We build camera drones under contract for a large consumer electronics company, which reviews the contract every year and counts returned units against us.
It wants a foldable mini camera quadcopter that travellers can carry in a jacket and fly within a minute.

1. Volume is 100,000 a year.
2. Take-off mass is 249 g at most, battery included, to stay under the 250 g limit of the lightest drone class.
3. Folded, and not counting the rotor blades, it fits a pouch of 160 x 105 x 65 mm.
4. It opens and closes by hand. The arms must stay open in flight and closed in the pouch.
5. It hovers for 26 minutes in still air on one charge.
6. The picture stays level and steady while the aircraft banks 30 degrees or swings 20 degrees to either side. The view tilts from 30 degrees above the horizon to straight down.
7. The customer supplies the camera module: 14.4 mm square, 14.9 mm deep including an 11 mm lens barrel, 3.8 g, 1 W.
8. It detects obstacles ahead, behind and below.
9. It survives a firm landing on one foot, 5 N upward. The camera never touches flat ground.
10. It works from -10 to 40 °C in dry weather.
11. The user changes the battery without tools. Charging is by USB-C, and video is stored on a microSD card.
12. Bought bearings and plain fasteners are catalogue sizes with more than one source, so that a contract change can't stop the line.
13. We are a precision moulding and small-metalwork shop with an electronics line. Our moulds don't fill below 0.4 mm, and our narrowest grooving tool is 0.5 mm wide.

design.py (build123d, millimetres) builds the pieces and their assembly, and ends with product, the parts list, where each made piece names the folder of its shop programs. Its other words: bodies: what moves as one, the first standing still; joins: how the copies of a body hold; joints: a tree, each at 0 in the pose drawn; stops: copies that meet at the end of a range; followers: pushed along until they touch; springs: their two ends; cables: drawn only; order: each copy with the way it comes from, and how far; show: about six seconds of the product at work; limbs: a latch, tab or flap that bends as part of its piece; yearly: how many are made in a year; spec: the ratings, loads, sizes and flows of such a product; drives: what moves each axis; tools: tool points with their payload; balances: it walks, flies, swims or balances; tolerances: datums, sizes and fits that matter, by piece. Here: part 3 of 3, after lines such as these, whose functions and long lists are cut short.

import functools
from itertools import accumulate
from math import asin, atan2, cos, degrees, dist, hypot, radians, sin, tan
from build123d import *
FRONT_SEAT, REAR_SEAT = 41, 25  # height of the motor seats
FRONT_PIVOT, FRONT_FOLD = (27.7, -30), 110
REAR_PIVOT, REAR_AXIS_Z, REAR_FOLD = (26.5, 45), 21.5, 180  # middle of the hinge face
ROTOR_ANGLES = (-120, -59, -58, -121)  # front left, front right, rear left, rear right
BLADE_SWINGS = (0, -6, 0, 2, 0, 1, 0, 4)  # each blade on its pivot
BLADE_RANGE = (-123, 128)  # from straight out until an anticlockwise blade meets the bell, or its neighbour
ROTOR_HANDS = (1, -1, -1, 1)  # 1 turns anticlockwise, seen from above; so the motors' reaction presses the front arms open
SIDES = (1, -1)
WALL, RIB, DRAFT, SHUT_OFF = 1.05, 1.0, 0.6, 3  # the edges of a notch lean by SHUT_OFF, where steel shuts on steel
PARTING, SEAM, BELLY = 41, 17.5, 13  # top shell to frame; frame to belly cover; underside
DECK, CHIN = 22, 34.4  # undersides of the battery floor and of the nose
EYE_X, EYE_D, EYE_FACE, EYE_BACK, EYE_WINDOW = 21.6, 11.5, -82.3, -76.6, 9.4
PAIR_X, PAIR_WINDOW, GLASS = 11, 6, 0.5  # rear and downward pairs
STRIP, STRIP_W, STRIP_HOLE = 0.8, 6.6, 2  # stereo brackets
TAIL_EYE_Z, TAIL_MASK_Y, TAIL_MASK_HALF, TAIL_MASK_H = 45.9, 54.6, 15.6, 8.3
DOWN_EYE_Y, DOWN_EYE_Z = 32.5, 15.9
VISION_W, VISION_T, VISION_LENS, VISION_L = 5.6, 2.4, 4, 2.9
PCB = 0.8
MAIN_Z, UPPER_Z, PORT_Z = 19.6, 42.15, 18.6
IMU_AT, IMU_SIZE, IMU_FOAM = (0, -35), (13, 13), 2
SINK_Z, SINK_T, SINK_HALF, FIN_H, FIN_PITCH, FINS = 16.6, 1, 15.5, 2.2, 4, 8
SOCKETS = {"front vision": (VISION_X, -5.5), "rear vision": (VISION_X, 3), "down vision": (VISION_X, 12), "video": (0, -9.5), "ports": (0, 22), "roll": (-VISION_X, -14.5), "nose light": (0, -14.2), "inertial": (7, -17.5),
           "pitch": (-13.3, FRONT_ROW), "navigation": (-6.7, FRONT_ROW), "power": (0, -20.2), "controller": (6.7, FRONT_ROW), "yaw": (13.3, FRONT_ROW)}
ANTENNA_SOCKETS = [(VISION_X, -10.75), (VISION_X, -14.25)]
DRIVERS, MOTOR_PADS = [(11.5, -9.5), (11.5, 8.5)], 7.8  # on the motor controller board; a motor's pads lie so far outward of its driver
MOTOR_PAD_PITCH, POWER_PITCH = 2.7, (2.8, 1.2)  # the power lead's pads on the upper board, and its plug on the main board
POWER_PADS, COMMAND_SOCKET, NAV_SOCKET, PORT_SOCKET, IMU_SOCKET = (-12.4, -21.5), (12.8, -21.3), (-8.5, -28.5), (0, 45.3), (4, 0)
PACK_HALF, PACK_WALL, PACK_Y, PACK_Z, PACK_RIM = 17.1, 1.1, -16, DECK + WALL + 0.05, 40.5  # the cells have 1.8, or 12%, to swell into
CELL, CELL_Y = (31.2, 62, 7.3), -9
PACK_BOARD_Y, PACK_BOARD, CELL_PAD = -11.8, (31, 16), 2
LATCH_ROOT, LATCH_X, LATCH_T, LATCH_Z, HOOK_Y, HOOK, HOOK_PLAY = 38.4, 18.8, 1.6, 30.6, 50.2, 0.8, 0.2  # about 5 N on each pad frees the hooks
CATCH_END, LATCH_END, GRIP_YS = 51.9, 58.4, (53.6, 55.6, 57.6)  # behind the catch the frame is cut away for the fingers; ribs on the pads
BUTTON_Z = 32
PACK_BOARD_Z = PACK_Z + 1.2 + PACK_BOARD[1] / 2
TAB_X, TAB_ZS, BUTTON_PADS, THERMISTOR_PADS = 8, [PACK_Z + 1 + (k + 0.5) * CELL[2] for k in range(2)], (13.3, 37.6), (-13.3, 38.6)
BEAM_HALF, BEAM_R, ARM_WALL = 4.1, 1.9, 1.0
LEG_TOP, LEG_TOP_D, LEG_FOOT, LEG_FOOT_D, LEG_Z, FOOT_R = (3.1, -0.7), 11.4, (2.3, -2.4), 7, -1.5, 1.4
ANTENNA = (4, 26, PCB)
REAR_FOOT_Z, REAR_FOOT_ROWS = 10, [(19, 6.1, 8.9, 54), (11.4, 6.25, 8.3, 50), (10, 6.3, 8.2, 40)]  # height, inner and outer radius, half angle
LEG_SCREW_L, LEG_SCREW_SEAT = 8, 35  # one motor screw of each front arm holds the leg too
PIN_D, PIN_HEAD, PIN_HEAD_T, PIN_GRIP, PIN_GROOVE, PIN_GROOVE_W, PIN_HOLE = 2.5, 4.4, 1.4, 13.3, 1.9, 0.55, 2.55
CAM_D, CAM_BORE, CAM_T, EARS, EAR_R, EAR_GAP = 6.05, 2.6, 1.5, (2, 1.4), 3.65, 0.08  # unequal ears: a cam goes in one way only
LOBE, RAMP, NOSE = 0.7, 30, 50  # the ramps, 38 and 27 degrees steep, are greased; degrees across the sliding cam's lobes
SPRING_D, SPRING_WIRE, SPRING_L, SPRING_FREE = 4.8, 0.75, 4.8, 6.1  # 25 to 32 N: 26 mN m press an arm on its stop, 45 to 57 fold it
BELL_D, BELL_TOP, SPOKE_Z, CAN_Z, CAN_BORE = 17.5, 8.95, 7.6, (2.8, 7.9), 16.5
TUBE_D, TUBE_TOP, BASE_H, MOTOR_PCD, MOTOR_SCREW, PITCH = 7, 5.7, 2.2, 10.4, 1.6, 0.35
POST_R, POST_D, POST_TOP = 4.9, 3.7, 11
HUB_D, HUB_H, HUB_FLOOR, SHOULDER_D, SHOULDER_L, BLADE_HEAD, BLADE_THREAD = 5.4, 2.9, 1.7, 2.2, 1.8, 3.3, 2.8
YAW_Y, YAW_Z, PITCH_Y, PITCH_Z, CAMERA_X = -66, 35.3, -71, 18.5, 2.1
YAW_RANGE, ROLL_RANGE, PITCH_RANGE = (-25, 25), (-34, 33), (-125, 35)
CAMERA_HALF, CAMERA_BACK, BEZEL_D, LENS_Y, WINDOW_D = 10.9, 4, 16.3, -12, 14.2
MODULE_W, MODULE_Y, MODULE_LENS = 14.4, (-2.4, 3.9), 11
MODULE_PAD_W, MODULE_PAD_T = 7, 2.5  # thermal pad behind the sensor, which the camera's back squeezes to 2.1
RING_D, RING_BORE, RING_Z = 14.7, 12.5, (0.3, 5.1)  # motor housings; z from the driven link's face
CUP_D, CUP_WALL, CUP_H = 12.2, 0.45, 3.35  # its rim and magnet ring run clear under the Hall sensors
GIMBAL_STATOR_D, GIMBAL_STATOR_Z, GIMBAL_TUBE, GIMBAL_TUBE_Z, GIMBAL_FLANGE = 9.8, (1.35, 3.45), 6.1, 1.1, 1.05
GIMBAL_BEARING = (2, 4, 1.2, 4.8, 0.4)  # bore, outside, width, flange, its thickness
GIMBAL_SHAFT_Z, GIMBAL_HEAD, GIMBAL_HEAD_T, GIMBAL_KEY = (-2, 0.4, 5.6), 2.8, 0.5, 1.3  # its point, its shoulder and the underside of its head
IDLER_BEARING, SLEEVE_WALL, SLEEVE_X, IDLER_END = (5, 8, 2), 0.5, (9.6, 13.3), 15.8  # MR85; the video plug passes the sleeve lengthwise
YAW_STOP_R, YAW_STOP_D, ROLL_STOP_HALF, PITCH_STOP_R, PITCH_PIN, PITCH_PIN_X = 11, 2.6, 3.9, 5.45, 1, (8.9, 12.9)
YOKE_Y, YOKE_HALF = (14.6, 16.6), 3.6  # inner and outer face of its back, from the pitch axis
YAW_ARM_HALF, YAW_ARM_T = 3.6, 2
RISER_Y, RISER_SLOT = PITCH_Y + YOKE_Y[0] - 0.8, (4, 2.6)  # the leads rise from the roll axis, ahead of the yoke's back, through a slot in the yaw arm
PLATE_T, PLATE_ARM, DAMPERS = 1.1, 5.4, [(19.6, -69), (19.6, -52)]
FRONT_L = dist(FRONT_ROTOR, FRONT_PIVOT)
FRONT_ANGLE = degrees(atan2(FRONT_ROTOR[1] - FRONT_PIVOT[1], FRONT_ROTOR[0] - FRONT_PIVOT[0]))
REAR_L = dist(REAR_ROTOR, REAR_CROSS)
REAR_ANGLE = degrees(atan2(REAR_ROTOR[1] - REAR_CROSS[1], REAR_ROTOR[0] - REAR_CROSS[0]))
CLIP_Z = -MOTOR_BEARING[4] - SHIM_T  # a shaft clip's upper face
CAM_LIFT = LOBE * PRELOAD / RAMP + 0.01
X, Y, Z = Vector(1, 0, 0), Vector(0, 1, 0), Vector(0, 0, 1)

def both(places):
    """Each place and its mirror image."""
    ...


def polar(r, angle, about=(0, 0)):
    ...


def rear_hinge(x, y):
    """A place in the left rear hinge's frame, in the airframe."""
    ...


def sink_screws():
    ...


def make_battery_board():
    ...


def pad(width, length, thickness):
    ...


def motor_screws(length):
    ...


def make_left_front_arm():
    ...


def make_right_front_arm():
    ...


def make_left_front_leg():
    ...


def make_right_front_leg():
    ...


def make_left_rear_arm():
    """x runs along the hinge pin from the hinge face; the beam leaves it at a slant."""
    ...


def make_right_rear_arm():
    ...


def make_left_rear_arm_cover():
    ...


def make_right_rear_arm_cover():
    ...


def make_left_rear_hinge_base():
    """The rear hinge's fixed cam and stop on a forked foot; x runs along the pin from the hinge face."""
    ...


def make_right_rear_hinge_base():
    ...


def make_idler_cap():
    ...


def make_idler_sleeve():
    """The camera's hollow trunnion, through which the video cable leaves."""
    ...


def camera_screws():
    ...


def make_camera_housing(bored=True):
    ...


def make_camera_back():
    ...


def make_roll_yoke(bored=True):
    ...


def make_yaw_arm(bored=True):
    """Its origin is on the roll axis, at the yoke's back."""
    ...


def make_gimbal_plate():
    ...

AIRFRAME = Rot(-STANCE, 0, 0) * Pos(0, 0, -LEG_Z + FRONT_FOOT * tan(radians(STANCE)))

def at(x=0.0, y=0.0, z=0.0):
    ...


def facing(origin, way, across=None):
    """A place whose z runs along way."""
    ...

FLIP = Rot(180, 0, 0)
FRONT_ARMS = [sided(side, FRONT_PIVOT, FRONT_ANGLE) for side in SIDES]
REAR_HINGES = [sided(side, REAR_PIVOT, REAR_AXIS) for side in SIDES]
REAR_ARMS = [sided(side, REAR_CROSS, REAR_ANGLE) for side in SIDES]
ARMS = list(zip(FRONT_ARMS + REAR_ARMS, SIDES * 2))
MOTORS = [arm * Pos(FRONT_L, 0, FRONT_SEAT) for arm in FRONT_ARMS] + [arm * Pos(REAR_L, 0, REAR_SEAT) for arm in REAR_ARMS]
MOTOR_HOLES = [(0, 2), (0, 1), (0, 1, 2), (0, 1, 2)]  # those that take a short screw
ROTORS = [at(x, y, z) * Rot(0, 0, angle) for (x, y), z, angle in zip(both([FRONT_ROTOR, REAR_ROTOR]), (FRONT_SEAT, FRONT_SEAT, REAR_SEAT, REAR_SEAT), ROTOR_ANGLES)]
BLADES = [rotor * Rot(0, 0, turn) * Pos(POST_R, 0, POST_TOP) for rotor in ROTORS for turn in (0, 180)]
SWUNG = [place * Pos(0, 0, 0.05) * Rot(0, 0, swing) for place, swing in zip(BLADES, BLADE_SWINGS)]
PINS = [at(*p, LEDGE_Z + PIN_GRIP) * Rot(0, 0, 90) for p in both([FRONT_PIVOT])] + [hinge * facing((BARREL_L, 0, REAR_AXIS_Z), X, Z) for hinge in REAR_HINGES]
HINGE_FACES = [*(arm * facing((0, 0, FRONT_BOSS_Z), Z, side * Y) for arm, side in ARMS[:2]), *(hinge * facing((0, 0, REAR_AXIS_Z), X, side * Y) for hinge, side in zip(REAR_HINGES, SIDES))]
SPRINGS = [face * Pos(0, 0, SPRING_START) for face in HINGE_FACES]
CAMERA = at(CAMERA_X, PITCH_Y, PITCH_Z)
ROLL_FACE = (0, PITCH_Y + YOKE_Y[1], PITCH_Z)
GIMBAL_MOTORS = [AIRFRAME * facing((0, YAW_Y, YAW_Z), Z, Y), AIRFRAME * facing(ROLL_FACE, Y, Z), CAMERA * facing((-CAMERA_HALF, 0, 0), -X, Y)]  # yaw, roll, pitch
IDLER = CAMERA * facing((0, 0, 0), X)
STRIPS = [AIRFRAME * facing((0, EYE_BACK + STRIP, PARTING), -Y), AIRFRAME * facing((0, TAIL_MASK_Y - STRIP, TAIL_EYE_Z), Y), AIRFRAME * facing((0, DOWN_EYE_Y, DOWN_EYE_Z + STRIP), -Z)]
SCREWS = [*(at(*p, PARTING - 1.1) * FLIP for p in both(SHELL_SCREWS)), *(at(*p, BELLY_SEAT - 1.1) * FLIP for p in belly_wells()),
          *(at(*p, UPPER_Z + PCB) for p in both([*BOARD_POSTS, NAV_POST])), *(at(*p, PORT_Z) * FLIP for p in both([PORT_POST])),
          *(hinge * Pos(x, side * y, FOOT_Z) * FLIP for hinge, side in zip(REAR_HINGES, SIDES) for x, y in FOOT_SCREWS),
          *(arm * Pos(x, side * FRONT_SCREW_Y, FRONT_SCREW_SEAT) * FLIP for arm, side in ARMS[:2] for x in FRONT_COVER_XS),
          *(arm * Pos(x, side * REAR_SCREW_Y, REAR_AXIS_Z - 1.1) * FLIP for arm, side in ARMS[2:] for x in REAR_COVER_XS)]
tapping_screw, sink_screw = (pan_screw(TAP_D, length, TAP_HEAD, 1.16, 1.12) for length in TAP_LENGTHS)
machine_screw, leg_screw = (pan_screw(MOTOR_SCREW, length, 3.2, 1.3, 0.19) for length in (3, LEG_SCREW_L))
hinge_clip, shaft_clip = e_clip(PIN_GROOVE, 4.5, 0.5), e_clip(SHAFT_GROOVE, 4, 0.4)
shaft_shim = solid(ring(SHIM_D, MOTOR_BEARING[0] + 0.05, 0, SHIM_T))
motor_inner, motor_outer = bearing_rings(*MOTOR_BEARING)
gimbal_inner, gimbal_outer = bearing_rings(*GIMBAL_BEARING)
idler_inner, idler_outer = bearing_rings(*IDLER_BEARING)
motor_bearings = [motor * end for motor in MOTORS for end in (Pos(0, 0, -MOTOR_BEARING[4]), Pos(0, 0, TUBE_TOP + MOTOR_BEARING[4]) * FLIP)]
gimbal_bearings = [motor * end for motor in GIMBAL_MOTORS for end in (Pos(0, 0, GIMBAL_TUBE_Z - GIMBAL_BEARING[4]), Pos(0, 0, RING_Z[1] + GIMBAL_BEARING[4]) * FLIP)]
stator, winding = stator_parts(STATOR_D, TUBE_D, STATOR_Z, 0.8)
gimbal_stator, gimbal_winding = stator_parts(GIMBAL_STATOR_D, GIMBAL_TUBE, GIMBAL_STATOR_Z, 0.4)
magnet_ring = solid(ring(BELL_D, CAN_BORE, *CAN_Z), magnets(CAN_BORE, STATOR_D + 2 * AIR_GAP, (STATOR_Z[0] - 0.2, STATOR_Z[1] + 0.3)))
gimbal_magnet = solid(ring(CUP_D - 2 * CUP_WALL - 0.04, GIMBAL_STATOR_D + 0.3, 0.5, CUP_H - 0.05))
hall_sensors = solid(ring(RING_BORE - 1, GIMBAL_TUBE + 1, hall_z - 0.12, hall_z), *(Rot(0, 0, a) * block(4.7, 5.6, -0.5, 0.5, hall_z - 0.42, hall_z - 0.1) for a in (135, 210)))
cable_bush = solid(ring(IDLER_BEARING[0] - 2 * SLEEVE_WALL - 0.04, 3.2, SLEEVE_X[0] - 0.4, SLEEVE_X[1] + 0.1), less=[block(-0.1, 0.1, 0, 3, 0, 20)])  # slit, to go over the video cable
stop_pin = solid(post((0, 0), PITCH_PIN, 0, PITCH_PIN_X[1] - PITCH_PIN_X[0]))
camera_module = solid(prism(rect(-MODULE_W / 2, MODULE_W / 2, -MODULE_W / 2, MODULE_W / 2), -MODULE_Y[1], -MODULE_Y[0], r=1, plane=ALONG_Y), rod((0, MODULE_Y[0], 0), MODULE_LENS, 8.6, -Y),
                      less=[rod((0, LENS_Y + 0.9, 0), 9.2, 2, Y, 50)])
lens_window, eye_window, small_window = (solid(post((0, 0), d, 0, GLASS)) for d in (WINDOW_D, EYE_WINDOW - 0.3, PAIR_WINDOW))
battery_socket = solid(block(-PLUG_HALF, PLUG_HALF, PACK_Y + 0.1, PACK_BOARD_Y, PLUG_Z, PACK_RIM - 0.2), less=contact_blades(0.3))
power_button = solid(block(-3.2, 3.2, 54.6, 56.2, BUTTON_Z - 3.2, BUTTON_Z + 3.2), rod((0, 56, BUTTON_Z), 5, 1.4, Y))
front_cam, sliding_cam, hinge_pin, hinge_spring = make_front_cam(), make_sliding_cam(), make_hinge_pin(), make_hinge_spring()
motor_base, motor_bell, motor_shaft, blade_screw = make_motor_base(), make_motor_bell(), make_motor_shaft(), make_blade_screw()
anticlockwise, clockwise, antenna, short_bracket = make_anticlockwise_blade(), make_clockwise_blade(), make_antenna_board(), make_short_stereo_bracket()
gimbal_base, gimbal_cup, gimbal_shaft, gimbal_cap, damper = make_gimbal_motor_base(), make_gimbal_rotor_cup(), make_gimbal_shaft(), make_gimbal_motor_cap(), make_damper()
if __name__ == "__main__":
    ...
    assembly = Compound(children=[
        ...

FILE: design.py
        AIRFRAME * facing((0, PACK_BOARD_Y + PCB, PACK_BOARD_Z), -Y) * make_battery_board(),  # Battery board-1
        AIRFRAME * battery_socket,  # Battery socket-1
        AIRFRAME * power_button,  # Power button-1
        FRONT_ARMS[0] * make_left_front_arm(),  # Left front arm-1
        FRONT_ARMS[1] * make_right_front_arm(),  # Right front arm-1
        FRONT_ARMS[0] * make_left_front_leg(),  # Left front leg-1
        FRONT_ARMS[1] * make_right_front_leg(),  # Right front leg-1
        REAR_HINGES[0] * make_left_rear_arm(),  # Left rear arm-1
        REAR_HINGES[1] * make_right_rear_arm(),  # Right rear arm-1
        REAR_ARMS[0] * make_left_rear_arm_cover(),  # Left rear arm cover-1
        REAR_ARMS[1] * make_right_rear_arm_cover(),  # Right rear arm cover-1
        *[arm * Pos(FRONT_L + LEG_FOOT[0] + 0.55, side * LEG_FOOT[1], LEG_Z + 1.5) * Rot(side * -2.5, 0, 0) * facing((0, 0, 0), X) * antenna for arm, side in ARMS[:2]],  # Antenna board
        *[face * Rot(0, 0, side * FRONT_FOLD / 2) * front_cam for face, side in zip(HINGE_FACES, SIDES)],  # Front cam
        REAR_HINGES[0] * make_left_rear_hinge_base(),  # Left rear hinge base-1
        REAR_HINGES[1] * make_right_rear_hinge_base(),  # Right rear hinge base-1
        *[spring * Pos(0, 0, -CAM_T) * FLIP * sliding_cam for spring in SPRINGS],  # Sliding cam
        *[spring * hinge_spring for spring in SPRINGS],  # Hinge spring
        *[pin * hinge_pin for pin in PINS],  # Hinge pin
        *[pin * Pos(0, 0, -PIN_GRIP - 0.5) * Rot(0, 0, 180) * hinge_clip for pin in PINS],  # Hinge clip
        *[motor * motor_base for motor in MOTORS],  # Motor base
        *[motor * stator for motor in MOTORS],  # Motor stator
        *[motor * winding for motor in MOTORS],  # Motor winding
        *[place * motor_outer for place in motor_bearings],  # Motor bearing outer ring
        *[place * motor_inner for place in motor_bearings],  # Motor bearing inner ring
        *[rotor * motor_bell for rotor in ROTORS],  # Motor bell
        *[rotor * magnet_ring for rotor in ROTORS],  # Motor magnet ring
        *[rotor * motor_shaft for rotor in ROTORS],  # Motor shaft
        *[rotor * Pos(0, 0, CLIP_Z) * shaft_shim for rotor in ROTORS],  # Shaft shim
        *[rotor * Pos(0, 0, CLIP_Z - 0.4) * shaft_clip for rotor in ROTORS],  # Shaft clip
        *[motor * Pos(*motor_screws(0)[k], -ARM_WALL) * FLIP * machine_screw for motor, holes in zip(MOTORS, MOTOR_HOLES) for k in holes],  # Motor screw
        *[motor * Pos(*motor_screws(0)[k], LEG_SCREW_SEAT - FRONT_SEAT) * FLIP * leg_screw for motor, k in zip(MOTORS, (1, 2))],  # Leg screw
        *[place * anticlockwise for k, place in enumerate(SWUNG) if ROTOR_HANDS[k // 2] > 0],  # Anticlockwise propeller blade
        *[place * clockwise for k, place in enumerate(SWUNG) if ROTOR_HANDS[k // 2] < 0],  # Clockwise propeller blade
        *[place * blade_screw for place in BLADES],  # Blade screw
        AIRFRAME * make_gimbal_plate(),  # Gimbal plate-1
        *[at(*p, CHIN) * damper for p in both(DAMPERS)],  # Damper
        at(*ROLL_FACE) * make_yaw_arm(),  # Yaw arm-1
        CAMERA * make_roll_yoke(),  # Roll yoke-1
        *[motor * gimbal_base for motor in GIMBAL_MOTORS],  # Gimbal motor base
        *[motor * gimbal_stator for motor in GIMBAL_MOTORS],  # Gimbal stator
        *[motor * gimbal_winding for motor in GIMBAL_MOTORS],  # Gimbal winding
        *[motor * hall_sensors for motor in GIMBAL_MOTORS],  # Hall encoder
        *[place * gimbal_outer for place in gimbal_bearings],  # Gimbal bearing outer ring
        *[place * gimbal_inner for place in gimbal_bearings],  # Gimbal bearing inner ring
        *[motor * gimbal_cup for motor in GIMBAL_MOTORS],  # Gimbal rotor cup
        *[motor * gimbal_magnet for motor in GIMBAL_MOTORS],  # Gimbal magnet ring
        *[motor * gimbal_shaft for motor in GIMBAL_MOTORS],  # Gimbal shaft
        *[motor * gimbal_cap for motor in GIMBAL_MOTORS[1:]],  # Gimbal motor cap
        CAMERA * facing((PITCH_PIN_X[0], 0, -PITCH_STOP_R), X) * stop_pin,  # Pitch stop pin-1
        IDLER * make_idler_sleeve(),  # Idler sleeve-1
        IDLER * cable_bush,  # Cable bush-1
        IDLER * Pos(0, 0, CAMERA_HALF + RING_Z[0]) * idler_outer,  # Idler bearing outer ring-1
        IDLER * Pos(0, 0, CAMERA_HALF + RING_Z[0]) * idler_inner,  # Idler bearing inner ring-1
        IDLER * Pos(0, 0, IDLER_END) * make_idler_cap(),  # Idler cap-1
        CAMERA * make_camera_housing(),  # Camera housing-1
        CAMERA * make_camera_back(),  # Camera back-1
        CAMERA * camera_module,  # Camera module-1
        CAMERA * facing((0, MODULE_Y[1], 0), Y) * pad(MODULE_PAD_W, MODULE_PAD_W, MODULE_PAD_T),  # Camera thermal pad-1
        CAMERA * facing((0, LENS_Y + GLASS + 0.2, 0), -Y) * lens_window,  # Lens window-1
        *[CAMERA * facing((x, CAMERA_BACK + 1.1, z), Y) * machine_screw for x, z in camera_screws()],  # Camera screw
        *[place * tapping_screw for place in SCREWS],  # Shell screw
        *[at(*p, SINK_Z) * FLIP * sink_screw for p in sink_screws()],  # Heat sink screw
    ])


# ---- The product

def spot(place, x=0.0, y=0.0, z=0.0):
    return [round(v, 3) for v in (place * Pos(x, y, z)).position]


def heading(place, x, y, z):
    return [round(v, 5) for v in ((place * Pos(x, y, z)).position - place.position).normalized()]


def copies(piece, *numbers):
    return [f"{piece}-{n}" for n in numbers]


def made(name, material, finish=None, **words):
    return {name: {"folder": name.lower().replace(" ", "_"), "material": material, **({"finish": finish} if finish else {}), **words}}


def bought(names, what, finish, material, grams, **words):
    return {name: {"bought": what, "finish": look, "material": stuff, "grams": mass, **words} for name, look, stuff, mass in zip(*(v if isinstance(v, tuple) else (v, v) if isinstance(names, tuple) else (v,) for v in (names, finish, material, grams)))}


def thread(male, start, end):
    return {"male": male, "d": MOTOR_SCREW, "pitch": PITCH, "from": list(start), "to": list(end)}


def cable(d, finish, *stages):
    """Stages of (body, place, points in that place), with the way that the cable runs at each point."""
    points = [(body, Vector(spot(place, *p))) for body, place, ps in stages for p in ps]
    legs = [(b - a).normalized() for (_, a), (_, b) in zip(points, points[1:])]
    ways = [(a + b).normalized() for a, b in zip([legs[0], *legs], [*legs, legs[-1]])]
    return {"d": d, "finish": finish, "through": [[body, list(p), [round(v, 3) for v in way]] for (body, p), way in zip(points, ways)]}


def leads(d, finishes, *stages, starts=None, ends):
    """Single wires that run side by side along one way, and part at their solder pads."""
    through, across, wires = cable(d, None, *stages)["through"], X, [[] for _ in finishes]
    for body, point, way in through:
        across = (across - Vector(way) * across.dot(Vector(way))).normalized()
        for k, wire in enumerate(wires):
            u, v = polar(d / 2 / sin(radians(180 / len(wires))), 360 * k / len(wires))
            wire.append((body, Pos(), [Vector(point) + across * u + Vector(way).cross(across) * v]))
    for k, wire in enumerate(wires):
        wire[0], wire[-1] = inside(starts[k]) if starts else wire[0], inside(ends[k])
    return [cable(d, finish, *wire) for finish, wire in zip(finishes, wires)]

def hinge_loop(z):
    """Out of the front arm's root and round the back of its barrel; the slack goes into the shoulder as the arm folds."""
    return [(13.5, 1.2, z + 0.6), (9.5, 0.7, z + 0.1), (6.8, 2.2, z), (6.3, 5, z), (2.6, 5.9, z), (-1.5, 5.9, z + 0.1)]


def inside(*points, side=1):
    return "frame", AIRFRAME, [(side * x, y, z) for x, y, z in points]


def put(names, place=None, way=(0, 0, 1), travel=12):
    return {"put": [names] if isinstance(names, str) else names, "from": heading(place or AIRFRAME, *way), "travel": travel}


ORANGE, BLACK, GRAPHITE, GLOSS = "#ff7a1c plastic", "#26272a plastic", "#3a3b3e plastic", "#0e0e10 plastic"
BLACK_PAINT = "#141416 paint"
UP, DOWN = (0, 0, 1), (0, 0, -1)
CORNERS = ["left front", "right front", "left rear", "right rear"]
ARM_NAMES = [f"{corner.capitalize()} arm-1" for corner in CORNERS]
COVER_NAMES = ["Left front leg-1", "Right front leg-1", "Left rear arm cover-1", "Right rear arm cover-1"]
BLADE_NAMES = [*copies("Anticlockwise propeller blade", 1, 2), *copies("Clockwise propeller blade", 1, 2, 3, 4), *copies("Anticlockwise propeller blade", 3, 4)]
FIXED_CAMS, SLIDING_CAMS = ["Front cam-1", "Front cam-2", "Left rear hinge base-1", "Right rear hinge base-1"], copies("Sliding cam", 1, 2, 3, 4)
GIMBAL_AXES = ["yaw", "roll", "pitch"]
CARRIERS = ["Gimbal plate-1", "Yaw arm-1", "Roll yoke-1"]
SHAFT_HOLES = {"Yaw arm": [(0, YAW_Y - ROLL_FACE[1], YAW_Z - PITCH_Z - deep) for deep in (0, YAW_ARM_T)], "Roll yoke": [(-CAMERA_X, y, 0) for y in YOKE_Y[::-1]], "Camera housing": [(deep - CAMERA_HALF, 0, 0) for deep in (0, 2)]}
BATTERY = ["Battery case-1", "Battery lid-1", "Cell-1", "Cell-2", "Battery pad-1", "Cell thermistor-1", "Battery spacer-1", "Battery board-1", "Battery socket-1", "Power button-1"]
LATCH_TRAVEL = 5.2
# the rotors' turns that lay their blades along the arms for folding
STOWED = [(arm - rotor + 90) % 180 - 90 for arm, rotor in zip((FRONT_ANGLE, -FRONT_ANGLE, REAR_ANGLE, -REAR_ANGLE), ROTOR_ANGLES)]


def fixed_half(n):
    return [f"Gimbal motor base-{n}", f"Gimbal stator-{n}", f"Gimbal winding-{n}", f"Hall encoder-{n}", *copies("Gimbal bearing outer ring", 2 * n - 1, 2 * n)]


def turning_half(n):
    return [f"Gimbal rotor cup-{n}", f"Gimbal magnet ring-{n}", f"Gimbal shaft-{n}", *copies("Gimbal bearing inner ring", 2 * n - 1, 2 * n)]


def bearing(kind, n):
    return [f"{kind} bearing outer ring-{n}", f"{kind} bearing inner ring-{n}"]


bodies = {"frame": ["Frame-1"], "battery": BATTERY,
          "yaw arm": ["Yaw arm-1", *turning_half(1), *fixed_half(2), "Gimbal motor cap-1"],
          "roll yoke": ["Roll yoke-1", *turning_half(2), *fixed_half(3), "Gimbal motor cap-2", "Idler bearing outer ring-1", "Idler cap-1"],
          "camera": ["Camera housing-1", "Camera back-1", "Camera module-1", "Camera thermal pad-1", "Lens window-1", *copies("Camera screw", 1, 2), *turning_half(3), "Pitch stop pin-1", "Idler sleeve-1", "Cable bush-1", "Idler bearing inner ring-1"]}
joins = [["Nose mask-1", "Frame-1", "glue"], ["Light window-1", "Frame-1", "glue"], ["Tail mask-1", "Top shell-1", "glue"], *([name, "Frame-1", "glue"] for name in copies("Status light guide", 1, 2)),
         ["Front stereo bracket-1", "Nose mask-1", "glue"], ["Nose light-1", "Front stereo bracket-1", "glue"],
         ["Short stereo bracket-1", "Tail mask-1", "glue"], ["Short stereo bracket-2", "Belly cover-1", "glue"],
         *([f"Vision camera-{k + 1}", ["Front stereo bracket-1", "Short stereo bracket-1", "Short stereo bracket-2"][k // 2], "glue"] for k in range(6)),
         *([name, "Nose mask-1", "glue"] for name in copies("Eye window", 1, 2)), *([f"Sensor window-{k + 1}", ["Tail mask-1", "Belly cover-1"][k // 2], "glue"] for k in range(4)),
         ["Processor-1", "Main board-1", "solder"], ["Thermal pad-1", "Processor-1", "glue"], ["Radio-1", "Main board-1", "solder"], ["Radio thermal pad-1", "Radio-1", "glue"],
         ["Sink thermistor-1", "Main board-1", "solder"], ["Sink thermistor pad-1", "Sink thermistor-1", "glue"],
         *([name, "Motor controller board-1", "glue"] for name in copies("Battery guide", 1, 2)), ["Battery plug-1", "Motor controller board-1", "solder"], ["Patch antenna-1", "Navigation board-1", "solder"],
         ["USB socket-1", "Port board-1", "solder"], ["Card socket-1", "Port board-1", "solder"], ["Inertial pad-1", "Frame-1", "glue"], ["Inertial board-1", "Inertial pad-1", "glue"],
         ["Battery lid-1", "Battery case-1", "weld"], ["Cell-1", "Battery case-1", "glue"], ["Cell-2", "Cell-1", "glue"], ["Battery pad-1", "Cell-2", "glue"], ["Battery board-1", "Battery case-1", "glue"],
         ["Cell thermistor-1", "Cell-2", "glue"], ["Battery spacer-1", "Cell-1", "glue"], ["Battery board-1", "Battery spacer-1", "glue"], ["Battery socket-1", "Battery board-1", "solder"], ["Power button-1", "Battery case-1", "glue"],
         *([f"Antenna board-{n}", COVER_NAMES[n - 1], "glue"] for n in (1, 2)),
         *([damper, other, "snap"] for damper in copies("Damper", 1, 2, 3, 4) for other in ("Frame-1", "Gimbal plate-1")),
         ["Gimbal motor cap-1", "Yaw arm-1", "glue"], ["Gimbal motor cap-2", "Roll yoke-1", "glue"], ["Idler cap-1", "Roll yoke-1", "glue"], ["Idler bearing outer ring-1", "Roll yoke-1", "glue"],
         ["Pitch stop pin-1", "Camera housing-1", "glue"], ["Idler sleeve-1", "Camera housing-1", "glue"], ["Cable bush-1", "Idler sleeve-1", "glue"], ["Idler bearing inner ring-1", "Idler sleeve-1", "press"], ["Camera module-1", "Camera housing-1", "glue"], ["Camera thermal pad-1", "Camera module-1", "glue"], ["Lens window-1", "Camera housing-1", "glue"]]
joints = [{"name": "battery", "type": "slide", "on": "frame", "moves": "battery", "at": spot(AIRFRAME, 0, 20, BUTTON_Z), "axis": heading(AIRFRAME, 0, 1, 0), "range": [0, 76], "comes_out": True,
           "after": {"left latch": LATCH_TRAVEL, "right latch": LATCH_TRAVEL}, "holds_by": ["Battery case-1", "Frame-1"]}]
stops, followers, springs, drives, cables, order = [], [], [], [], [], [put("Frame-1")]

for k, (corner, (arm, side)) in enumerate(zip(CORNERS, ARMS)):
    n, front, motor, pin = k + 1, k < 2, MOTORS[k], PINS[k]
    pair, link, rotor, fold = (2 * n - 1, 2 * n), f"{corner} arm", f"{corner} rotor", f"{corner} fold"
    before = sum(map(len, MOTOR_HOLES[:k]))
    motor_screw_names = copies("Motor screw", *range(before + 1, before + 1 + len(MOTOR_HOLES[k])))
    cover_screws = copies("Shell screw", 19 + 2 * n, 20 + 2 * n) + copies("Leg screw", n) * front
    bodies[link] = [ARM_NAMES[k], COVER_NAMES[k], *cover_screws, *motor_screw_names, f"Motor base-{n}", f"Motor stator-{n}", f"Motor winding-{n}", *copies("Motor bearing outer ring", *pair), f"Hinge spring-{n}", *([f"Antenna board-{n}"] if front else [])]
    bodies[f"{corner} cam"] = [SLIDING_CAMS[k]]
    bodies[rotor] = [f"Motor bell-{n}", f"Motor magnet ring-{n}", f"Motor shaft-{n}", f"Shaft shim-{n}", f"Shaft clip-{n}", *copies("Motor bearing inner ring", *pair), *copies("Blade screw", *pair)]
    joins += [[f"Motor stator-{n}", f"Motor base-{n}", "glue"], [f"Motor magnet ring-{n}", f"Motor bell-{n}", "glue"], [f"Motor shaft-{n}", f"Motor bell-{n}", "press"], [f"Shaft clip-{n}", f"Motor shaft-{n}", "snap"], [f"Hinge clip-{n}", f"Hinge pin-{n}", "snap"],
              *([f"Motor bearing outer ring-{m}", f"Motor base-{n}", "glue"] for m in pair), *([f"Motor bearing inner ring-{m}", f"Motor shaft-{n}", "press"] for m in pair)]
    swing, first = FRONT_FOLD if front else REAR_FOLD, {rotor: STOWED[k]}
    if front:  # the rear arm is folded first
        first |= {f"{CORNERS[k + 2]} rotor": STOWED[k + 2], f"{CORNERS[k + 2]} fold": REAR_FOLD}
    joints += [{"name": fold, "type": "hinge", "on": "frame", "moves": link, "at": spot(pin, 0, 0, -4), "axis": heading(pin, 0, 0, side if front else -side), "range": [0, swing], "after": first, "lifted": True, "holds_by": [SLIDING_CAMS[k], FIXED_CAMS[k]]},
               {"name": f"{corner} detent", "type": "slide", "on": link, "moves": f"{corner} cam", "at": spot(SPRINGS[k]), "axis": heading(pin, 0, 0, 1), "range": [-CAM_LIFT, LOBE + 0.05 - CAM_LIFT]},
               {"name": rotor, "type": "hinge", "on": link, "moves": rotor, "at": spot(motor, 0, 0, 3), "axis": heading(motor, 0, 0, 1)}]
    for m in pair:
        bodies[f"blade {m}"] = [BLADE_NAMES[m - 1]]
        joints.append({"name": f"blade {m}", "type": "hinge", "on": rotor, "moves": f"blade {m}", "at": spot(BLADES[m - 1], 0, 0, 1), "axis": heading(motor, 0, 0, 1),
                       "range": sorted(ROTOR_HANDS[k] * end - BLADE_SWINGS[m - 1] for end in BLADE_RANGE), "holds_by": "load"})
    # The detent presses each arm on both its stops; folded, a rear foot rests under the front hinge's boss
    stops += [{"joint": fold, "at": 0, "between": [ARM_NAMES[k], "Frame-1" if front else FIXED_CAMS[k]]}, {"joint": fold, "at": swing, "between": [(ARM_NAMES if front else COVER_NAMES)[k], "Frame-1"]}]
    followers.append({"joint": f"{corner} detent", "between": [SLIDING_CAMS[k], FIXED_CAMS[k]], "toward": -1})
    springs.append({"copy": f"Hinge spring-{n}", "from": [f"{corner} cam", spot(SPRINGS[k])], "to": [link, spot(SPRINGS[k], 0, 0, SPRING_L)]})
    drives.append({"joint": rotor, "by": [f"Motor stator-{n}", f"Motor magnet ring-{n}"], "rated": 0.012, "peak": 0.02, "speed": 90000, "brake": False})
    motor_steps = [put(f"Motor base-{n}"), put([f"Motor stator-{n}", f"Motor winding-{n}"]), put(bearing("Motor", pair[0]), way=DOWN), put(bearing("Motor", pair[1])),
                   {"group": f"{corner} bell", "steps": [put(f"Motor bell-{n}"), put(f"Motor shaft-{n}", way=DOWN), put(f"Motor magnet ring-{n}", way=DOWN)]}, put(f"@{corner} bell"), put(f"Shaft shim-{n}", way=DOWN), put(f"Shaft clip-{n}", ROTORS[k], (-1, 0, 0), 8)]
    cover_steps = [{"group": f"{corner} leg", "steps": [put(COVER_NAMES[k]), put(f"Antenna board-{n}", travel=40)]}, put(f"@{corner} leg", way=DOWN)] if front else [put(COVER_NAMES[k], way=DOWN)]
    arm_steps = [put(ARM_NAMES[k]), {"group": f"{corner} motor", "steps": motor_steps}, put(f"@{corner} motor"), put(motor_screw_names, way=DOWN), *cover_steps, put(cover_screws, way=DOWN),
                 put(f"Hinge spring-{n}", pin, DOWN), put(SLIDING_CAMS[k], pin, DOWN)]  # cams, socket and pin get a PTFE grease
    pin_steps = [put(f"Hinge pin-{n}", pin, UP, 15), put(f"Hinge clip-{n}", pin, (1, 0, 0), 6)]
    if front:
        order += [put(FIXED_CAMS[k]), {"group": link, "steps": arm_steps}, put(f"@{link}", travel=20), *pin_steps]
    else:
        order += [{"group": link, "steps": [*arm_steps, put(FIXED_CAMS[k], pin, DOWN), *pin_steps]}, put(f"@{link}", way=DOWN, travel=45), put(copies("Shell screw", 11 + 2 * n, 12 + 2 * n), way=DOWN)]

gimbal_steps = []
for k, (axis, place, limits) in enumerate(zip(GIMBAL_AXES, GIMBAL_MOTORS, (YAW_RANGE, ROLL_RANGE, PITCH_RANGE))):
    n, base, cup, shaft = k + 1, f"Gimbal motor base-{k + 1}", f"Gimbal rotor cup-{k + 1}", f"Gimbal shaft-{k + 1}"
    joins += [[base, CARRIERS[k], "glue"], [f"Gimbal stator-{n}", base, "glue"], [f"Hall encoder-{n}", base, "glue"], [f"Gimbal magnet ring-{n}", cup, "glue"],
              *([f"Gimbal bearing outer ring-{m}", base, "glue"] for m in (2 * n - 1, 2 * n)), *([f"Gimbal bearing inner ring-{m}", shaft, "press"] for m in (2 * n - 1, 2 * n))]
    joints.append({"name": f"gimbal {axis}", "type": "hinge", "on": ["frame", "yaw arm", "roll yoke"][k], "moves": ["yaw arm", "roll yoke", "camera"][k], "at": spot(place, 0, 0, 3), "axis": heading(place, 0, 0, 1), "range": list(limits)})  # its hard stops lie 1 to 2.5 degrees beyond
    drives.append({"joint": f"gimbal {axis}", "by": [f"Gimbal stator-{n}", f"Gimbal magnet ring-{n}"], "rated": 0.001, "peak": 0.002, "speed": 100, "brake": False})  # 1 mN m at 1 W
    gimbal_steps.append([{"group": f"{axis} motor", "steps": [
        put(base), put(f"Hall encoder-{n}", place, DOWN), put([f"Gimbal stator-{n}", f"Gimbal winding-{n}"], place, DOWN), put(bearing("Gimbal", 2 * n - 1), place, DOWN), put(bearing("Gimbal", 2 * n), place),
        {"group": f"{axis} rotor", "steps": [put(cup), put(f"Gimbal magnet ring-{n}", place)]}, put(f"@{axis} rotor", place, DOWN)]}, put(f"@{axis} motor", place), put(shaft, place, travel=9)])

order += [
    put("Inertial pad-1", travel=22), put("Inertial board-1", travel=22),
    {"group": "port board", "steps": [put("Port board-1"), put("USB socket-1", way=DOWN), put("Card socket-1")]}, put("@port board", way=DOWN), put(copies("Shell screw", 15, 16), way=DOWN),
    {"group": "motor controller", "steps": [put("Motor controller board-1"), put("Battery plug-1", way=DOWN), put(copies("Battery guide", 1, 2), way=DOWN)]}, put("@motor controller"), put(copies("Shell screw", 9, 10, 11, 12)),
    {"group": "navigation", "steps": [put("Navigation board-1"), put("Patch antenna-1")]}, put("@navigation"), put(copies("Shell screw", 13, 14)),
    put(copies("Damper", 1, 2, 3, 4)), put("Gimbal plate-1"), *gimbal_steps[0][:2],
    {"group": "gimbal", "steps": [
        put("Roll yoke-1"), put(bearing("Idler", 1), IDLER),
        {"group": "camera", "steps": [put("Camera housing-1"), put("Lens window-1", way=(0, -1, 0)), put("Camera module-1", way=(0, 1, 0), travel=18), put("Camera thermal pad-1", way=(0, 1, 0)), put("Camera back-1", way=(0, 1, 0)), put(copies("Camera screw", 1, 2), way=(0, 1, 0))]},
        put("@camera", way=(0, -1, 0), travel=20), put(["Idler sleeve-1", "Pitch stop pin-1"], IDLER), put("Cable bush-1", IDLER), put("Idler cap-1", IDLER), *gimbal_steps[2], put("Gimbal motor cap-2", GIMBAL_MOTORS[2]),
        {"group": "yaw arm", "steps": [put("Yaw arm-1"), *gimbal_steps[1][:2]]}, put("@yaw arm", GIMBAL_MOTORS[1], travel=25), gimbal_steps[1][2], put("Gimbal motor cap-1", GIMBAL_MOTORS[1])]},
    put("@gimbal", way=DOWN, travel=30), gimbal_steps[0][2], put("Light window-1"), put(copies("Status light guide", 1, 2), way=DOWN),
    {"group": "nose", "steps": [put("Nose mask-1"), put(copies("Eye window", 1, 2), way=(0, -1, 0)),
                                {"group": "front pair", "steps": [put("Front stereo bracket-1"), put(copies("Vision camera", 1, 2), STRIPS[0], DOWN), put("Nose light-1", STRIPS[0])]}, put("@front pair", STRIPS[0], DOWN)]}, put("@nose"),
    {"group": "top", "steps": [put("Top shell-1"), {"group": "tail", "steps": [put("Tail mask-1"), put(copies("Sensor window", 1, 2), STRIPS[1]), put("Short stereo bracket-1", STRIPS[1], DOWN), put(copies("Vision camera", 3, 4), STRIPS[1], DOWN)]}, put("@tail", way=DOWN)]},
    put("@top", travel=16), put(copies("Shell screw", 1, 2, 3, 4), way=DOWN, travel=32),
    # Belly up: the main board is laid on its posts and every lead is plugged into its open underside; the down cameras' sockets lie beside the sink
    {"group": "main board", "steps": [put("Main board-1"), put(["Processor-1", "Radio-1", "Sink thermistor-1"], way=DOWN)]}, put("@main board", way=DOWN),
    put(["Thermal pad-1", "Radio thermal pad-1", "Sink thermistor pad-1"], way=DOWN), put("Heat sink-1", way=DOWN), put(copies("Heat sink screw", 1, 2, 3, 4), way=DOWN),
    {"group": "belly", "steps": [put("Belly cover-1"), put(copies("Sensor window", 3, 4), way=DOWN), put("Short stereo bracket-2"), put(copies("Vision camera", 5, 6))]}, put("@belly", way=DOWN), put(copies("Shell screw", 5, 6, 7, 8), way=DOWN),
    put(BLADE_NAMES), put(copies("Blade screw", *range(1, 9))),
    # The tabs are soldered to the board in the open, with their folds drawn out; then the board is pushed onto the spacer and all goes into the case
    {"group": "battery", "steps": [put("Battery case-1"), put("Power button-1", way=(0, -1, 0)),
                                   {"group": "cells", "steps": [put("Cell-1"), put("Cell-2"), put(["Battery pad-1", "Cell thermistor-1"]), put("Battery spacer-1", way=(0, -1, 0)),
                                                                {"group": "battery board", "steps": [put("Battery board-1"), put("Battery socket-1", way=(0, -1, 0))]}, put("@battery board", way=(0, -1, 0))]},
                                   put("@cells", travel=18), put("Battery lid-1")]},
    put("@battery", way=(0, 1, 0), travel=78)]

# Supply rails
#   VBAT 7.7 V (8.8 full), 5.2 A in hover, 14 A at peak: cells > battery board (fuse, shunt, protection switches, balancing, button) > blade plug > motor controller board > power lead > main board
#   +3V3, 2 A: converter on the main board; feeds the flight controller, the radio, the cameras and the navigation, inertial and port boards; the motor controller board has one of its own
#   +1V1, 3.3 A: converter on the main board; feeds the processor's core and memory. +1V8, 0.2 A: regulator from +3V3; feeds its memory and camera ports
#   VBUS 5 V, 3 A: USB-C socket on the port board > port lead > charger on the main board > VBAT; it wakes the flight controller to be set to 8.8 V, then holds all converters off unless the aircraft was running
# Loads
#   rotor motors 1 to 4, 1 A each in hover (8,200 rpm, 0.6 N), 3 A at full climb (12,000 rpm, 1.3 N): a three-phase driver each on the motor controller board, three leads through each arm
#   gimbal motors, 0.15 A each (0.45 A at peak), and their Hall encoders: a three-phase driver each and the flight controller's analogue inputs on the main board; their leads cross each joint on its axis
#   camera and its gyroscope: micro-coaxial bundle through the idler sleeve; six vision cameras and the nose light: flexible leads; two antennas: coaxial cables; all to the main board
#   cell thermistor and button: flexible leads to the battery board
#   sink thermistor: the flight controller's analogue input, on the main board
#   No brakes, fan or stop button: the firmware stops the motors, and the battery's button cuts the supply.
LEAD, FLEX = "black rubber", "#b8741a plastic"
MOTOR_WIRE = 0.9  # AWG 26, PTFE
UPPER_TOP, PLUGGED, OVER_SINK = UPPER_Z + PCB + 0.3, MAIN_Z - 0.6, MAIN_Z - 1.3
ENDS = {name: (*place, PLUGGED) for name, place in SOCKETS.items()}


def to_socket(x, name, *more):
    """From under the deck's opening, round the main board's front edge."""
    end = ENDS[name] if not more else more[0]
    return [(x, -32, 20.9), ((x + end[0]) / 2, -28, 19.2), (end[0], -24.8, OVER_SINK), *((*p, OVER_SINK) for p in more), ENDS[name]]


def riser(x, y, height):
    """Up through the yaw arm's slot and over the yaw motor to its axis."""
    return "yaw arm", AIRFRAME, [(x, y, 37.5), (x, y, height - 4), (x * 0.7, y - 1.2, height - 1.2), (x * 0.3, y - 4.2, height), (0, YAW_Y, height)]


def from_yaw_axis(side, height, wide):
    """A slack turn ahead of the yaw axis, and back over the bulkhead."""
    return [(side * x, y, z) for x, y, z in ((wide * 0.25, YAW_Y - 3.8, height), (wide * 0.75, YAW_Y - 4, height), (wide, YAW_Y + 1, height - 0.3), (wide + 0.5, -54, 43), (wide + 1, -45.5, 39.5), (wide + 1.2, -41.5, 33), (wide + 1.2, -39, 25))]


for k, (arm, side) in enumerate(ARMS):
    link, hand = f"{CORNERS[k]} arm", lambda *points: [(x, side * y, z) for x, y, z in points]
    x, y = DRIVERS[k // 2]
    pads = [(side * (x + MOTOR_PADS), y + phase * MOTOR_PAD_PITCH, UPPER_TOP + 0.1) for phase in (-1, 0, 1)]
    if k < 2:
        end, across = FRONT_L, [(12, -25.5, 18.6), (15.2, -20, OVER_SINK)] if side > 0 else [(-7, -28.5, 18.6), (2, -28, 18.2), (10.5, -25.5, 18.2), (15, -19.5, OVER_SINK)]
        cables += [*leads(MOTOR_WIRE, [LEAD] * 3, (link, arm, hand((end - 5.8, 0, FRONT_SEAT + 2.3), (end - 5.8, 0, FRONT_SEAT - 0.6), (end - 8.6, 0.3, 38.7), (end - 14, 1.6, 39.6), *((x, 2, 39.9) for x in (63, 58, 23, 18)), *hinge_loop(38.7))),
                          inside((21.6, -25.4, 39.4), (22.4, -22, 42.2), (21.6, -16.5, 44.9), (x + MOTOR_PADS, y, UPPER_TOP + 0.5), side=side), ends=pads),
                   cable(0.8, LEAD, (link, arm, hand((end + 3.3, -1, LEG_Z + 1.6 + ANTENNA[1]), (end + 2.6, -0.6, 33), (end - 2, -0.8, 36.6), (end - 8.4, -1.4, 38.4), (end - 13, -0.2, 40.8), *((x, 2, 41.7) for x in (63, 58, 23, 18)), *hinge_loop(40.5))),
                         inside((21.4, -27.4, 39.8), (17, -27.6, 35), (12, -28.5, 29), (10.5, -28.5, 22), side=side), inside(*across, (*ANTENNA_SOCKETS[k], PLUGGED))),
                   cable(0.3, FLEX, inside((EYE_X, EYE_BACK + STRIP + VISION_T, PARTING + 1), (20, -71.5, 44), (13, -58, 43), (12, -46, 40), (12, -40, 32), (12, -37, 22.6), *to_socket(12, "front vision", (15.5, -19), (16, -9)), side=side))]
    else:
        end = REAR_L
        under_hood = [(*rear_hinge(along, across), z) for along, across, z in ((13.2, 0, 24), (10.8, -3.9, 25), (7, -4.6, 25.2), (1, -4.6, 25.2))]
        cables += [*leads(MOTOR_WIRE, [LEAD] * 3, (link, arm, hand((end - 5.8, 0, REAR_SEAT + 2.3), (end - 5.8, 0, REAR_SEAT - 0.6), (end - 8.6, 0.3, 22.7), (end - 14, 1.2, 23), (39, 1.3, 23.3), (15, 1.3, 23.3), (10.8, 0.2, 23.1), (8.9, -2.4, 23), (8.7, -5.3, 23.2))),
                          inside(*under_hood, (21.4, 40.4, 25.2), (19.7, 36.6, 26.4), (19.4, 35, 30), (19.2, 35, 40), (17.2, 34.2, 44), (15.6, 28, 45.5), (16.2, 18, 46), (x + MOTOR_PADS, y, UPPER_TOP + 0.5), side=side), ends=pads),
                   cable(0.3, FLEX, inside((PAIR_X, TAIL_MASK_Y - STRIP - VISION_T, TAIL_EYE_Z), (10, 40, 47), (6, 0, 47), (5, -22, 46), (4.5, -24.8, 42.5), (4.5, -25.2, 30), (4.5, -25.6, 21), (5.3, -24.7, 19), (8, -22.4, OVER_SINK + 0.1),
                                           (13.5, -17.5, OVER_SINK), (14.6, -12, OVER_SINK), (15, -2, OVER_SINK), ENDS["rear vision"], side=side))]
cables += [cable(0.3, FLEX, inside((PAIR_X, DOWN_EYE_Y - 1, DOWN_EYE_Z + STRIP + VISION_T), (PAIR_X, 28.5, 19.2), (13, 25.5, OVER_SINK), (16, 17, OVER_SINK), ENDS["down vision"], side=side)) for side in SIDES]
cables += [
    cable(0.5, FLEX, inside((0, EYE_BACK, PARTING), (-1, -74.6, 42.2), (-10, -72.5, 43.6), (-12, -60, 44), (-11.5, -46, 41), (-11.5, -41, 32), (-11.5, -39, 22.6), *to_socket(-9, "nose light", (-3.4, -18)))),  # nose light
    *leads(1, ["red rubber", LEAD], inside((*POWER_PADS, UPPER_Z - 0.3), (-10.5, -23.5, 36), (-3, -25.7, 29), (0, -25.8, 22.4), (0, -25, 19.6), (0, -22.8, 18.7), ENDS["power"]),
           starts=[(POWER_PADS[0] + side * POWER_PITCH[0] / 2, POWER_PADS[1], UPPER_Z - 0.3) for side in SIDES], ends=[(side * POWER_PITCH[1] / 2, SOCKETS["power"][1] + 1.9, PLUGGED) for side in SIDES]),  # VBAT and return
    cable(0.4, FLEX, inside((*COMMAND_SOCKET, UPPER_Z - 0.6), (10.5, -23.5, 36), (3.2, -25.7, 28), (3, -25.7, 21), (4.6, -24.6, 18.7), ENDS["controller"])),  # motor commands
    cable(0.4, FLEX, inside((*NAV_SOCKET, UPPER_Z - 0.6), (-9, -31, 34), (-9, -34, 23.5), *to_socket(-9, "navigation"))),  # navigation
    cable(0.3, FLEX, inside((IMU_SOCKET[0], IMU_AT[1], DECK + WALL + IMU_FOAM + PCB + 0.6), (7.5, -34.8, 26.4), (9, -34.2, 22.6), *to_socket(9, "inertial", (9.8, -21)))),  # inertial unit
    cable(0.4, FLEX, inside((*PORT_SOCKET, PORT_Z - 0.6), (0, 38, 17.9), (0, 27, OVER_SINK), ENDS["ports"])),  # ports
    cable(0.6, LEAD, ("frame", GIMBAL_MOTORS[0], [(4.9, 0, 3.4), (5.2, -0.4, 5.6), (5.4, -3.4, 6.6)]), inside((7, -57, 42), (7.8, -47, 40.5), (8.6, -41, 33), (8.6, -39, 23.5), *to_socket(9.5, "yaw"))),  # yaw motor
    cable(0.6, LEAD, ("yaw arm", GIMBAL_MOTORS[1], [(4.9, 0, 3.4), (5.8, 0, 4.3), (9, 0, 4.1), (13.5, 0, 4.8), (16.4, 0, 5.7), (18, 0, 3.2)]), riser(-1.5, RISER_Y + 1, 43),
          inside(*from_yaw_axis(-1, 43, 7.4), *to_socket(-9.5, "roll", (-15.4, -19)))),  # roll motor
    cable(0.6, LEAD, ("roll yoke", CAMERA, [(-14.3, 4.9, 0), (-15.2, 5.8, 0), (-14.4, 9, 0), (-12.6, 11.8, 0), (-9, 13.6, 0), (-5, 14.1, -0.6), (-CAMERA_X, RISER_Y + 0.4 - PITCH_Y, 0)]),
          ("yaw arm", AIRFRAME, [(0.6, RISER_Y + 0.4, 26), (-0.8, RISER_Y + 0.4, 32)]), riser(-0.8, RISER_Y + 0.4, 43.8), inside(*from_yaw_axis(-1, 43.8, 8.8), *to_socket(-11, "pitch"))),  # pitch motor
    cable(1.2, LEAD, ("camera", CAMERA, [(MODULE_W / 2, 0, 0), (11.3, 0, 0)]),
          ("roll yoke", CAMERA, [(13.8, 1.05, 0), (14.9, 3.6, 0), (14.7, 6.5, 0), (14.2, 9.3, 0), (12.4, 11.9, 0), (9, 13.2, 0), (2, 13.4, -0.8), (-CAMERA_X, RISER_Y - 0.5 - PITCH_Y, 0)]),
          ("yaw arm", AIRFRAME, [(-1.5, RISER_Y - 0.4, 25), (0.7, RISER_Y - 0.2, 32)]), riser(0.7, RISER_Y - 0.2, 44.9), inside(*from_yaw_axis(1, 44.9, 9.2), *to_socket(9.5, "video", (3.4, -18), (2.6, -13)))),  # video
    *(cable(0.15, "nickel", ("battery", AIRFRAME, [(x, CELL_Y - ahead, z + up) for ahead, up in ((0, 0), (0.55, 0.6), (0.6, 3), (1.1, 3.6), (1.7, 3), (1.9, 0))])) for x in (-TAB_X, TAB_X) for z in TAB_ZS),  # cell tabs, 5 wide
    cable(0.3, FLEX, ("battery", AIRFRAME, [(THERMISTOR_PADS[0] + 2, CELL_Y + 1, 38.95), (THERMISTOR_PADS[0] + 1, CELL_Y - 0.5, 39), (THERMISTOR_PADS[0], PACK_BOARD_Y + PCB, THERMISTOR_PADS[1])])),  # thermistor
    cable(0.3, FLEX, ("battery", AIRFRAME, [(3, 54.6, BUTTON_Z + 2), (8, 54.2, 37), (12, 53.8, 38.9), *((14.3, y, 39.1) for y in (52, 49, -5, -8)), (13.8, -10, 38.7), (BUTTON_PADS[0], PACK_BOARD_Y + PCB, BUTTON_PADS[1])]))]  # button

product = {
    "name": "Folding camera quadcopter, 249 g",
    "yearly": 100000,
    "pieces": {
        **made("Frame", "PC-ABS", ORANGE), **made("Top shell", "PC-ABS", ORANGE), **made("Belly cover", "PC-ABS", ORANGE),
        **made("Nose mask", "PC", GLOSS), **made("Tail mask", "PC", GLOSS), **made("Light window", "PC", "#c8709a plastic"), **made("Status light guide", "PC", "white plastic"),
        **made("Front stereo bracket", "aluminium 5052-H32"), **made("Short stereo bracket", "aluminium 5052-H32"), **made("Heat sink", "aluminium A380"),
        **{key: words for name in ("Main", "Motor controller", "Navigation", "Port", "Inertial", "Battery", "Antenna") for key, words in made(f"{name} board", "FR4").items()},
        **made("Inertial pad", "foam", "dark grey foam"), **made("Battery pad", "foam", "dark grey foam"), **made("Battery spacer", "foam", "dark grey foam"), **made("Battery guide", "PC", BLACK),
        **made("Battery case", "PC-ABS V0", ORANGE), **made("Battery lid", "PC-ABS V0", ORANGE),
        **{key: words for name in ARM_NAMES + COVER_NAMES for key, words in made(name[:-2], "PA6-GF30", BLACK).items()},
        **{key: words for name in ("Front cam", "Sliding cam", "Left rear hinge base", "Right rear hinge base") for key, words in made(name, "stainless steel 420").items()},
        **made("Hinge pin", "stainless steel 420", "blackened steel"), **made("Hinge spring", "spring steel"),
        **made("Motor base", "aluminium A380"), **made("Motor bell", "aluminium A380", BLACK_PAINT, threads=[thread(False, (side * POST_R, 0, POST_TOP), (side * POST_R, 0, SPOKE_Z)) for side in SIDES]), **made("Motor shaft", "stainless steel 420"),
        **made("Anticlockwise propeller blade", "PA6-GF30", GRAPHITE), **made("Clockwise propeller blade", "PA6-GF30", GRAPHITE), **made("Blade screw", "bolt steel 23MnB4", "blackened steel", threads=[thread(True, (0, 0, -0.35), (0, 0, -BLADE_THREAD))]),
        **made("Gimbal plate", "PC", BLACK), **made("Damper", "silicone", "black rubber"),
        **{key: words for name, hole in SHAFT_HOLES.items() for key, words in made(name, "aluminium A380", BLACK_PAINT, threads=[thread(False, *hole)]).items()}, **made("Camera back", "aluminium A380", BLACK_PAINT),
        **made("Gimbal shaft", "stainless steel 420", threads=[thread(True, (0, 0, GIMBAL_SHAFT_Z[1] - PITCH), (0, 0, GIMBAL_SHAFT_Z[0]))]),
        **made("Gimbal motor base", "aluminium A380"), **made("Gimbal rotor cup", "stainless steel 420", "blackened steel"), **made("Gimbal motor cap", "PC-ABS", GLOSS), **made("Idler cap", "PC-ABS", GLOSS),
        **made("Idler sleeve", "stainless steel 304"),
        **bought(("Motor stator", "Motor winding"), "wound stator of a 1503 sensorless brushless outrunner, 9 slots, 2700 KV, 7.7 V 35 W", ("blackened steel", "copper"), ("steel", "copper"), (1.7, 1.3)),
        **bought("Motor magnet ring", "rotor ring of a 1503 outrunner, steel can with 12 neodymium magnets", BLACK_PAINT, "steel", 2.0),
        **bought(("Motor bearing outer ring", "Motor bearing inner ring"), "flanged ball bearing F682ZZ 2 x 5 x 2.3", ("steel", "steel"), "steel", (0.17, 0.06)),
        **bought("Shaft shim", "brass shim washer 2 x 3 x 0.2, stocked from 0.1 to 0.4 thick", "brass", "brass", 0.006),
        **bought(("Gimbal stator", "Gimbal winding"), "wound stator of a 1002 frameless brushless gimbal motor, 9 slots, 7.7 V 1 W, read by a Hall encoder", ("blackened steel", "copper"), ("steel", "copper"), (0.46, 0.24)),
        **bought("Gimbal magnet ring", "12-pole sintered neodymium ring 11.3 x 10.1 x 2.8", "nickel", "steel", 0.41),
        **bought("Hall encoder", "angle encoder, two linear Hall sensors on a flexible circuit, 3.3 V", "#b8741a plastic", "PET", 0.04),
        **bought(("Gimbal bearing outer ring", "Gimbal bearing inner ring"), "flanged ball bearing 2 x 4 x 1.2", ("steel", "steel"), "steel", (0.06, 0.03)),
        **bought(("Idler bearing outer ring", "Idler bearing inner ring"), "ball bearing MR85 5 x 8 x 2", ("steel", "steel"), "steel", (0.16, 0.09)),
        **bought("Cable bush", "slit silicone sleeving 4 x 3.2, cut to 4.2", "white rubber", "silicone", 0.02),
        **bought("Camera module", "autofocus camera module, 50 MP, 1/1.28 inch, f/1.9, with its inertial sensor, 3.3 V 1 W", "#101418 plastic", "PC", 3.8),
        **bought("Camera thermal pad", "silicone thermal pad 7 x 7 x 2.5, 6 W/mK", "#6aa9d8 rubber", "silicone", 0.25),
        **bought("Vision camera", "global-shutter vision camera module, 3.3 V 0.15 W", "#101418 plastic", "PC", 0.3),
        **bought("Lens window", "coated glass window 14.2 x 0.5", "clear", "glass", 0.2), **bought("Eye window", "coated glass window 9.1 x 0.5", "clear", "glass", 0.08), **bought("Sensor window", "coated glass window 6 x 0.5", "clear", "glass", 0.04),
        **bought("Nose light", "status LED module with resistor, 3.3 V 0.05 W", "white plastic", "PC", 0.06),
        **bought("Processor", "video and radio processor with 2 GB of memory in its package, ball grid 14 x 14, 3 W", "black plastic", "epoxy", 0.6), **bought("Thermal pad", "silicone thermal pad 14 x 14 x 1, 6 W/mK", "#6aa9d8 rubber", "silicone", 0.4),
        **bought("Radio", "tri-band transceiver chip with amplifiers, QFN 5 x 5, 2 W", "black plastic", "epoxy", 0.07), **bought("Radio thermal pad", "silicone thermal pad 5 x 5 x 1.5, 6 W/mK", "#6aa9d8 rubber", "silicone", 0.08),
        **bought("Sink thermistor", "10k NTC chip thermistor 1.6 x 0.8 x 0.8", "black plastic", "ceramic", 0.005), **bought("Sink thermistor pad", "silicone thermal pad 3 x 3 x 1.5, 6 W/mK", "#6aa9d8 rubber", "silicone", 0.03),
        **bought("Cell thermistor", "10k NTC thermistor on film", "#b8741a plastic", "PET", 0.02),
        **bought("Patch antenna", "ceramic GNSS patch antenna 12 x 12 x 4", "#d9c7a8 plastic", "ceramic", 2.7),
        **bought("USB socket", "USB-C receptacle, 16 pins", "nickel", "steel", 0.6), **bought("Card socket", "push-push microSD socket", "nickel", "steel", 0.5),
        **bought("Battery plug", "battery blade header, 6 gold-plated blades at 2.5 mm, 20 A", "gold", "PA6-GF30", 0.9), **bought("Battery socket", "battery blade receptacle, 6 ways at 2.5 mm, 20 A", "black plastic", "PA6-GF30", 0.6),
        **bought("Cell", "lithium-polymer pouch cell 3.85 V 2.25 Ah 8.66 Wh", "aluminium", "aluminium", 34), **bought("Power button", "push button switch with charge lamp, 12 V 20 mA", ORANGE, "PC", 0.2),
        # The gimbal shafts and the blade, motor, leg and camera screws carry a thread-locking patch, which isn't drawn
        "Shell screw": {"bought": "TAPPING 1.4x4"}, "Heat sink screw": {"bought": "TAPPING 1.4x8"}, "Motor screw": {"bought": "ISO7045 M1.6x3"}, "Camera screw": {"bought": "ISO7045 M1.6x3", "finish": "blackened steel"},
        "Leg screw": {"bought": "ISO7045 M1.6x8"}, "Pitch stop pin": {"bought": "ISO2338 1x4"}, "Hinge clip": {"bought": "DIN6799 1.9"}, "Shaft clip": {"bought": "DIN6799 1.5"}},
    "bodies": bodies, "joins": joins, "joints": joints, "stops": stops, "followers": followers, "springs": springs, "drives": drives, "cables": cables, "order": order,
    "limbs": [{"name": f"{hand} latch", "of": "Battery case-1", "box": [[min(side * 17.6, side * 21.5), LATCH_ROOT + 0.05, LATCH_Z - 1], [max(side * 17.6, side * 21.5), LATCH_END + 1, PACK_RIM + 1]],
               "at": [side * LATCH_X, LATCH_ROOT, LATCH_Z], "axis": [0, 0, side], "range": [0, LATCH_TRAVEL]} for hand, side in zip(("left", "right"), SIDES)],
    "tools": [{"on": "Lens window-1", "at": spot(CAMERA, 0, LENS_Y + 0.3), "payload_kg": 0}],
    "tolerances": {"Blade screw": {"datums": [[SHOULDER_D / 2 - 0.2, 0, 0]], "features": [{"at": [BLADE_HEAD / 2 - 0.2, 0, SHOULDER_L], "place": 0.055}]},  # so that no screw clamps its blade
                   **{f"{hand} propeller blade": {"datums": [[HUB_D / 2 - 0.5, 0, 0]], "features": [{"at": [BLADE_HEAD / 2 - 0.2, 0, HUB_FLOOR], "place": 0.04}]} for hand in ("Anticlockwise", "Clockwise")},
                   # so that no gimbal shaft clamps its bearings
                   "Gimbal shaft": {"features": [{"at": [GIMBAL_BEARING[0] / 2 - 0.15, 0, GIMBAL_SHAFT_Z[1]], "place": 0.015}]},
                   "Gimbal motor base": {"features": [{"at": [0, GIMBAL_TUBE / 2 - 0.5, GIMBAL_TUBE_Z], "place": 0.055}]},
                   "Gimbal rotor cup": {"datums": [[GIMBAL_HEAD / 2 - 0.2, 0, GIMBAL_TUBE_Z - GIMBAL_BEARING[4]], [CUP_D / 2 - CUP_WALL, 0, CUP_H / 2]], "features": [{"at": [GIMBAL_BEARING[0] / 2 - 0.1, 0, GIMBAL_SHAFT_Z[1]], "place": 0.03}]}},
    "balances": True,

    "show": [{"move": {"gimbal pitch": -90}, "seconds": 1}, {"move": {"gimbal pitch": 20, "gimbal yaw": 25, "gimbal roll": 20}, "seconds": 1}, {"move": {"gimbal pitch": 0, "gimbal yaw": 0, "gimbal roll": 0}, "seconds": 0.6},
             {"move": {f"{corner} rotor": 1440 * hand + stow for corner, hand, stow in zip(CORNERS, ROTOR_HANDS, STOWED)}, "seconds": 2},
             {"move": {f"{corner} fold": REAR_FOLD for corner in CORNERS[2:]}, "seconds": 1}, {"move": {f"{corner} fold": FRONT_FOLD for corner in CORNERS[:2]}, "seconds": 1}],
    "spec": {"grams": 247.5, "volts": 7.7, "watts": 40, "run_hours": 0.43, "celsius": [-10, 40],
             "loads": [*({"on": f"Motor bell-{n}", "newtons": 1.9, "way": heading(AIRFRAME, *UP)} for n in (1, 3)),  # a rotor's thrust at peak torque
                       *({"on": name, "newtons": 5, "way": list(UP), "at": foot} for name, foot in ((COVER_NAMES[0], spot(FRONT_ARMS[0], FRONT_L + LEG_FOOT[0], LEG_FOOT[1], LEG_Z)),
                                                                                                    (COVER_NAMES[2], spot(REAR_ARMS[0], REAR_L + 7, 0, REAR_FOOT_Z))))]},  # a firm landing on one foot
}
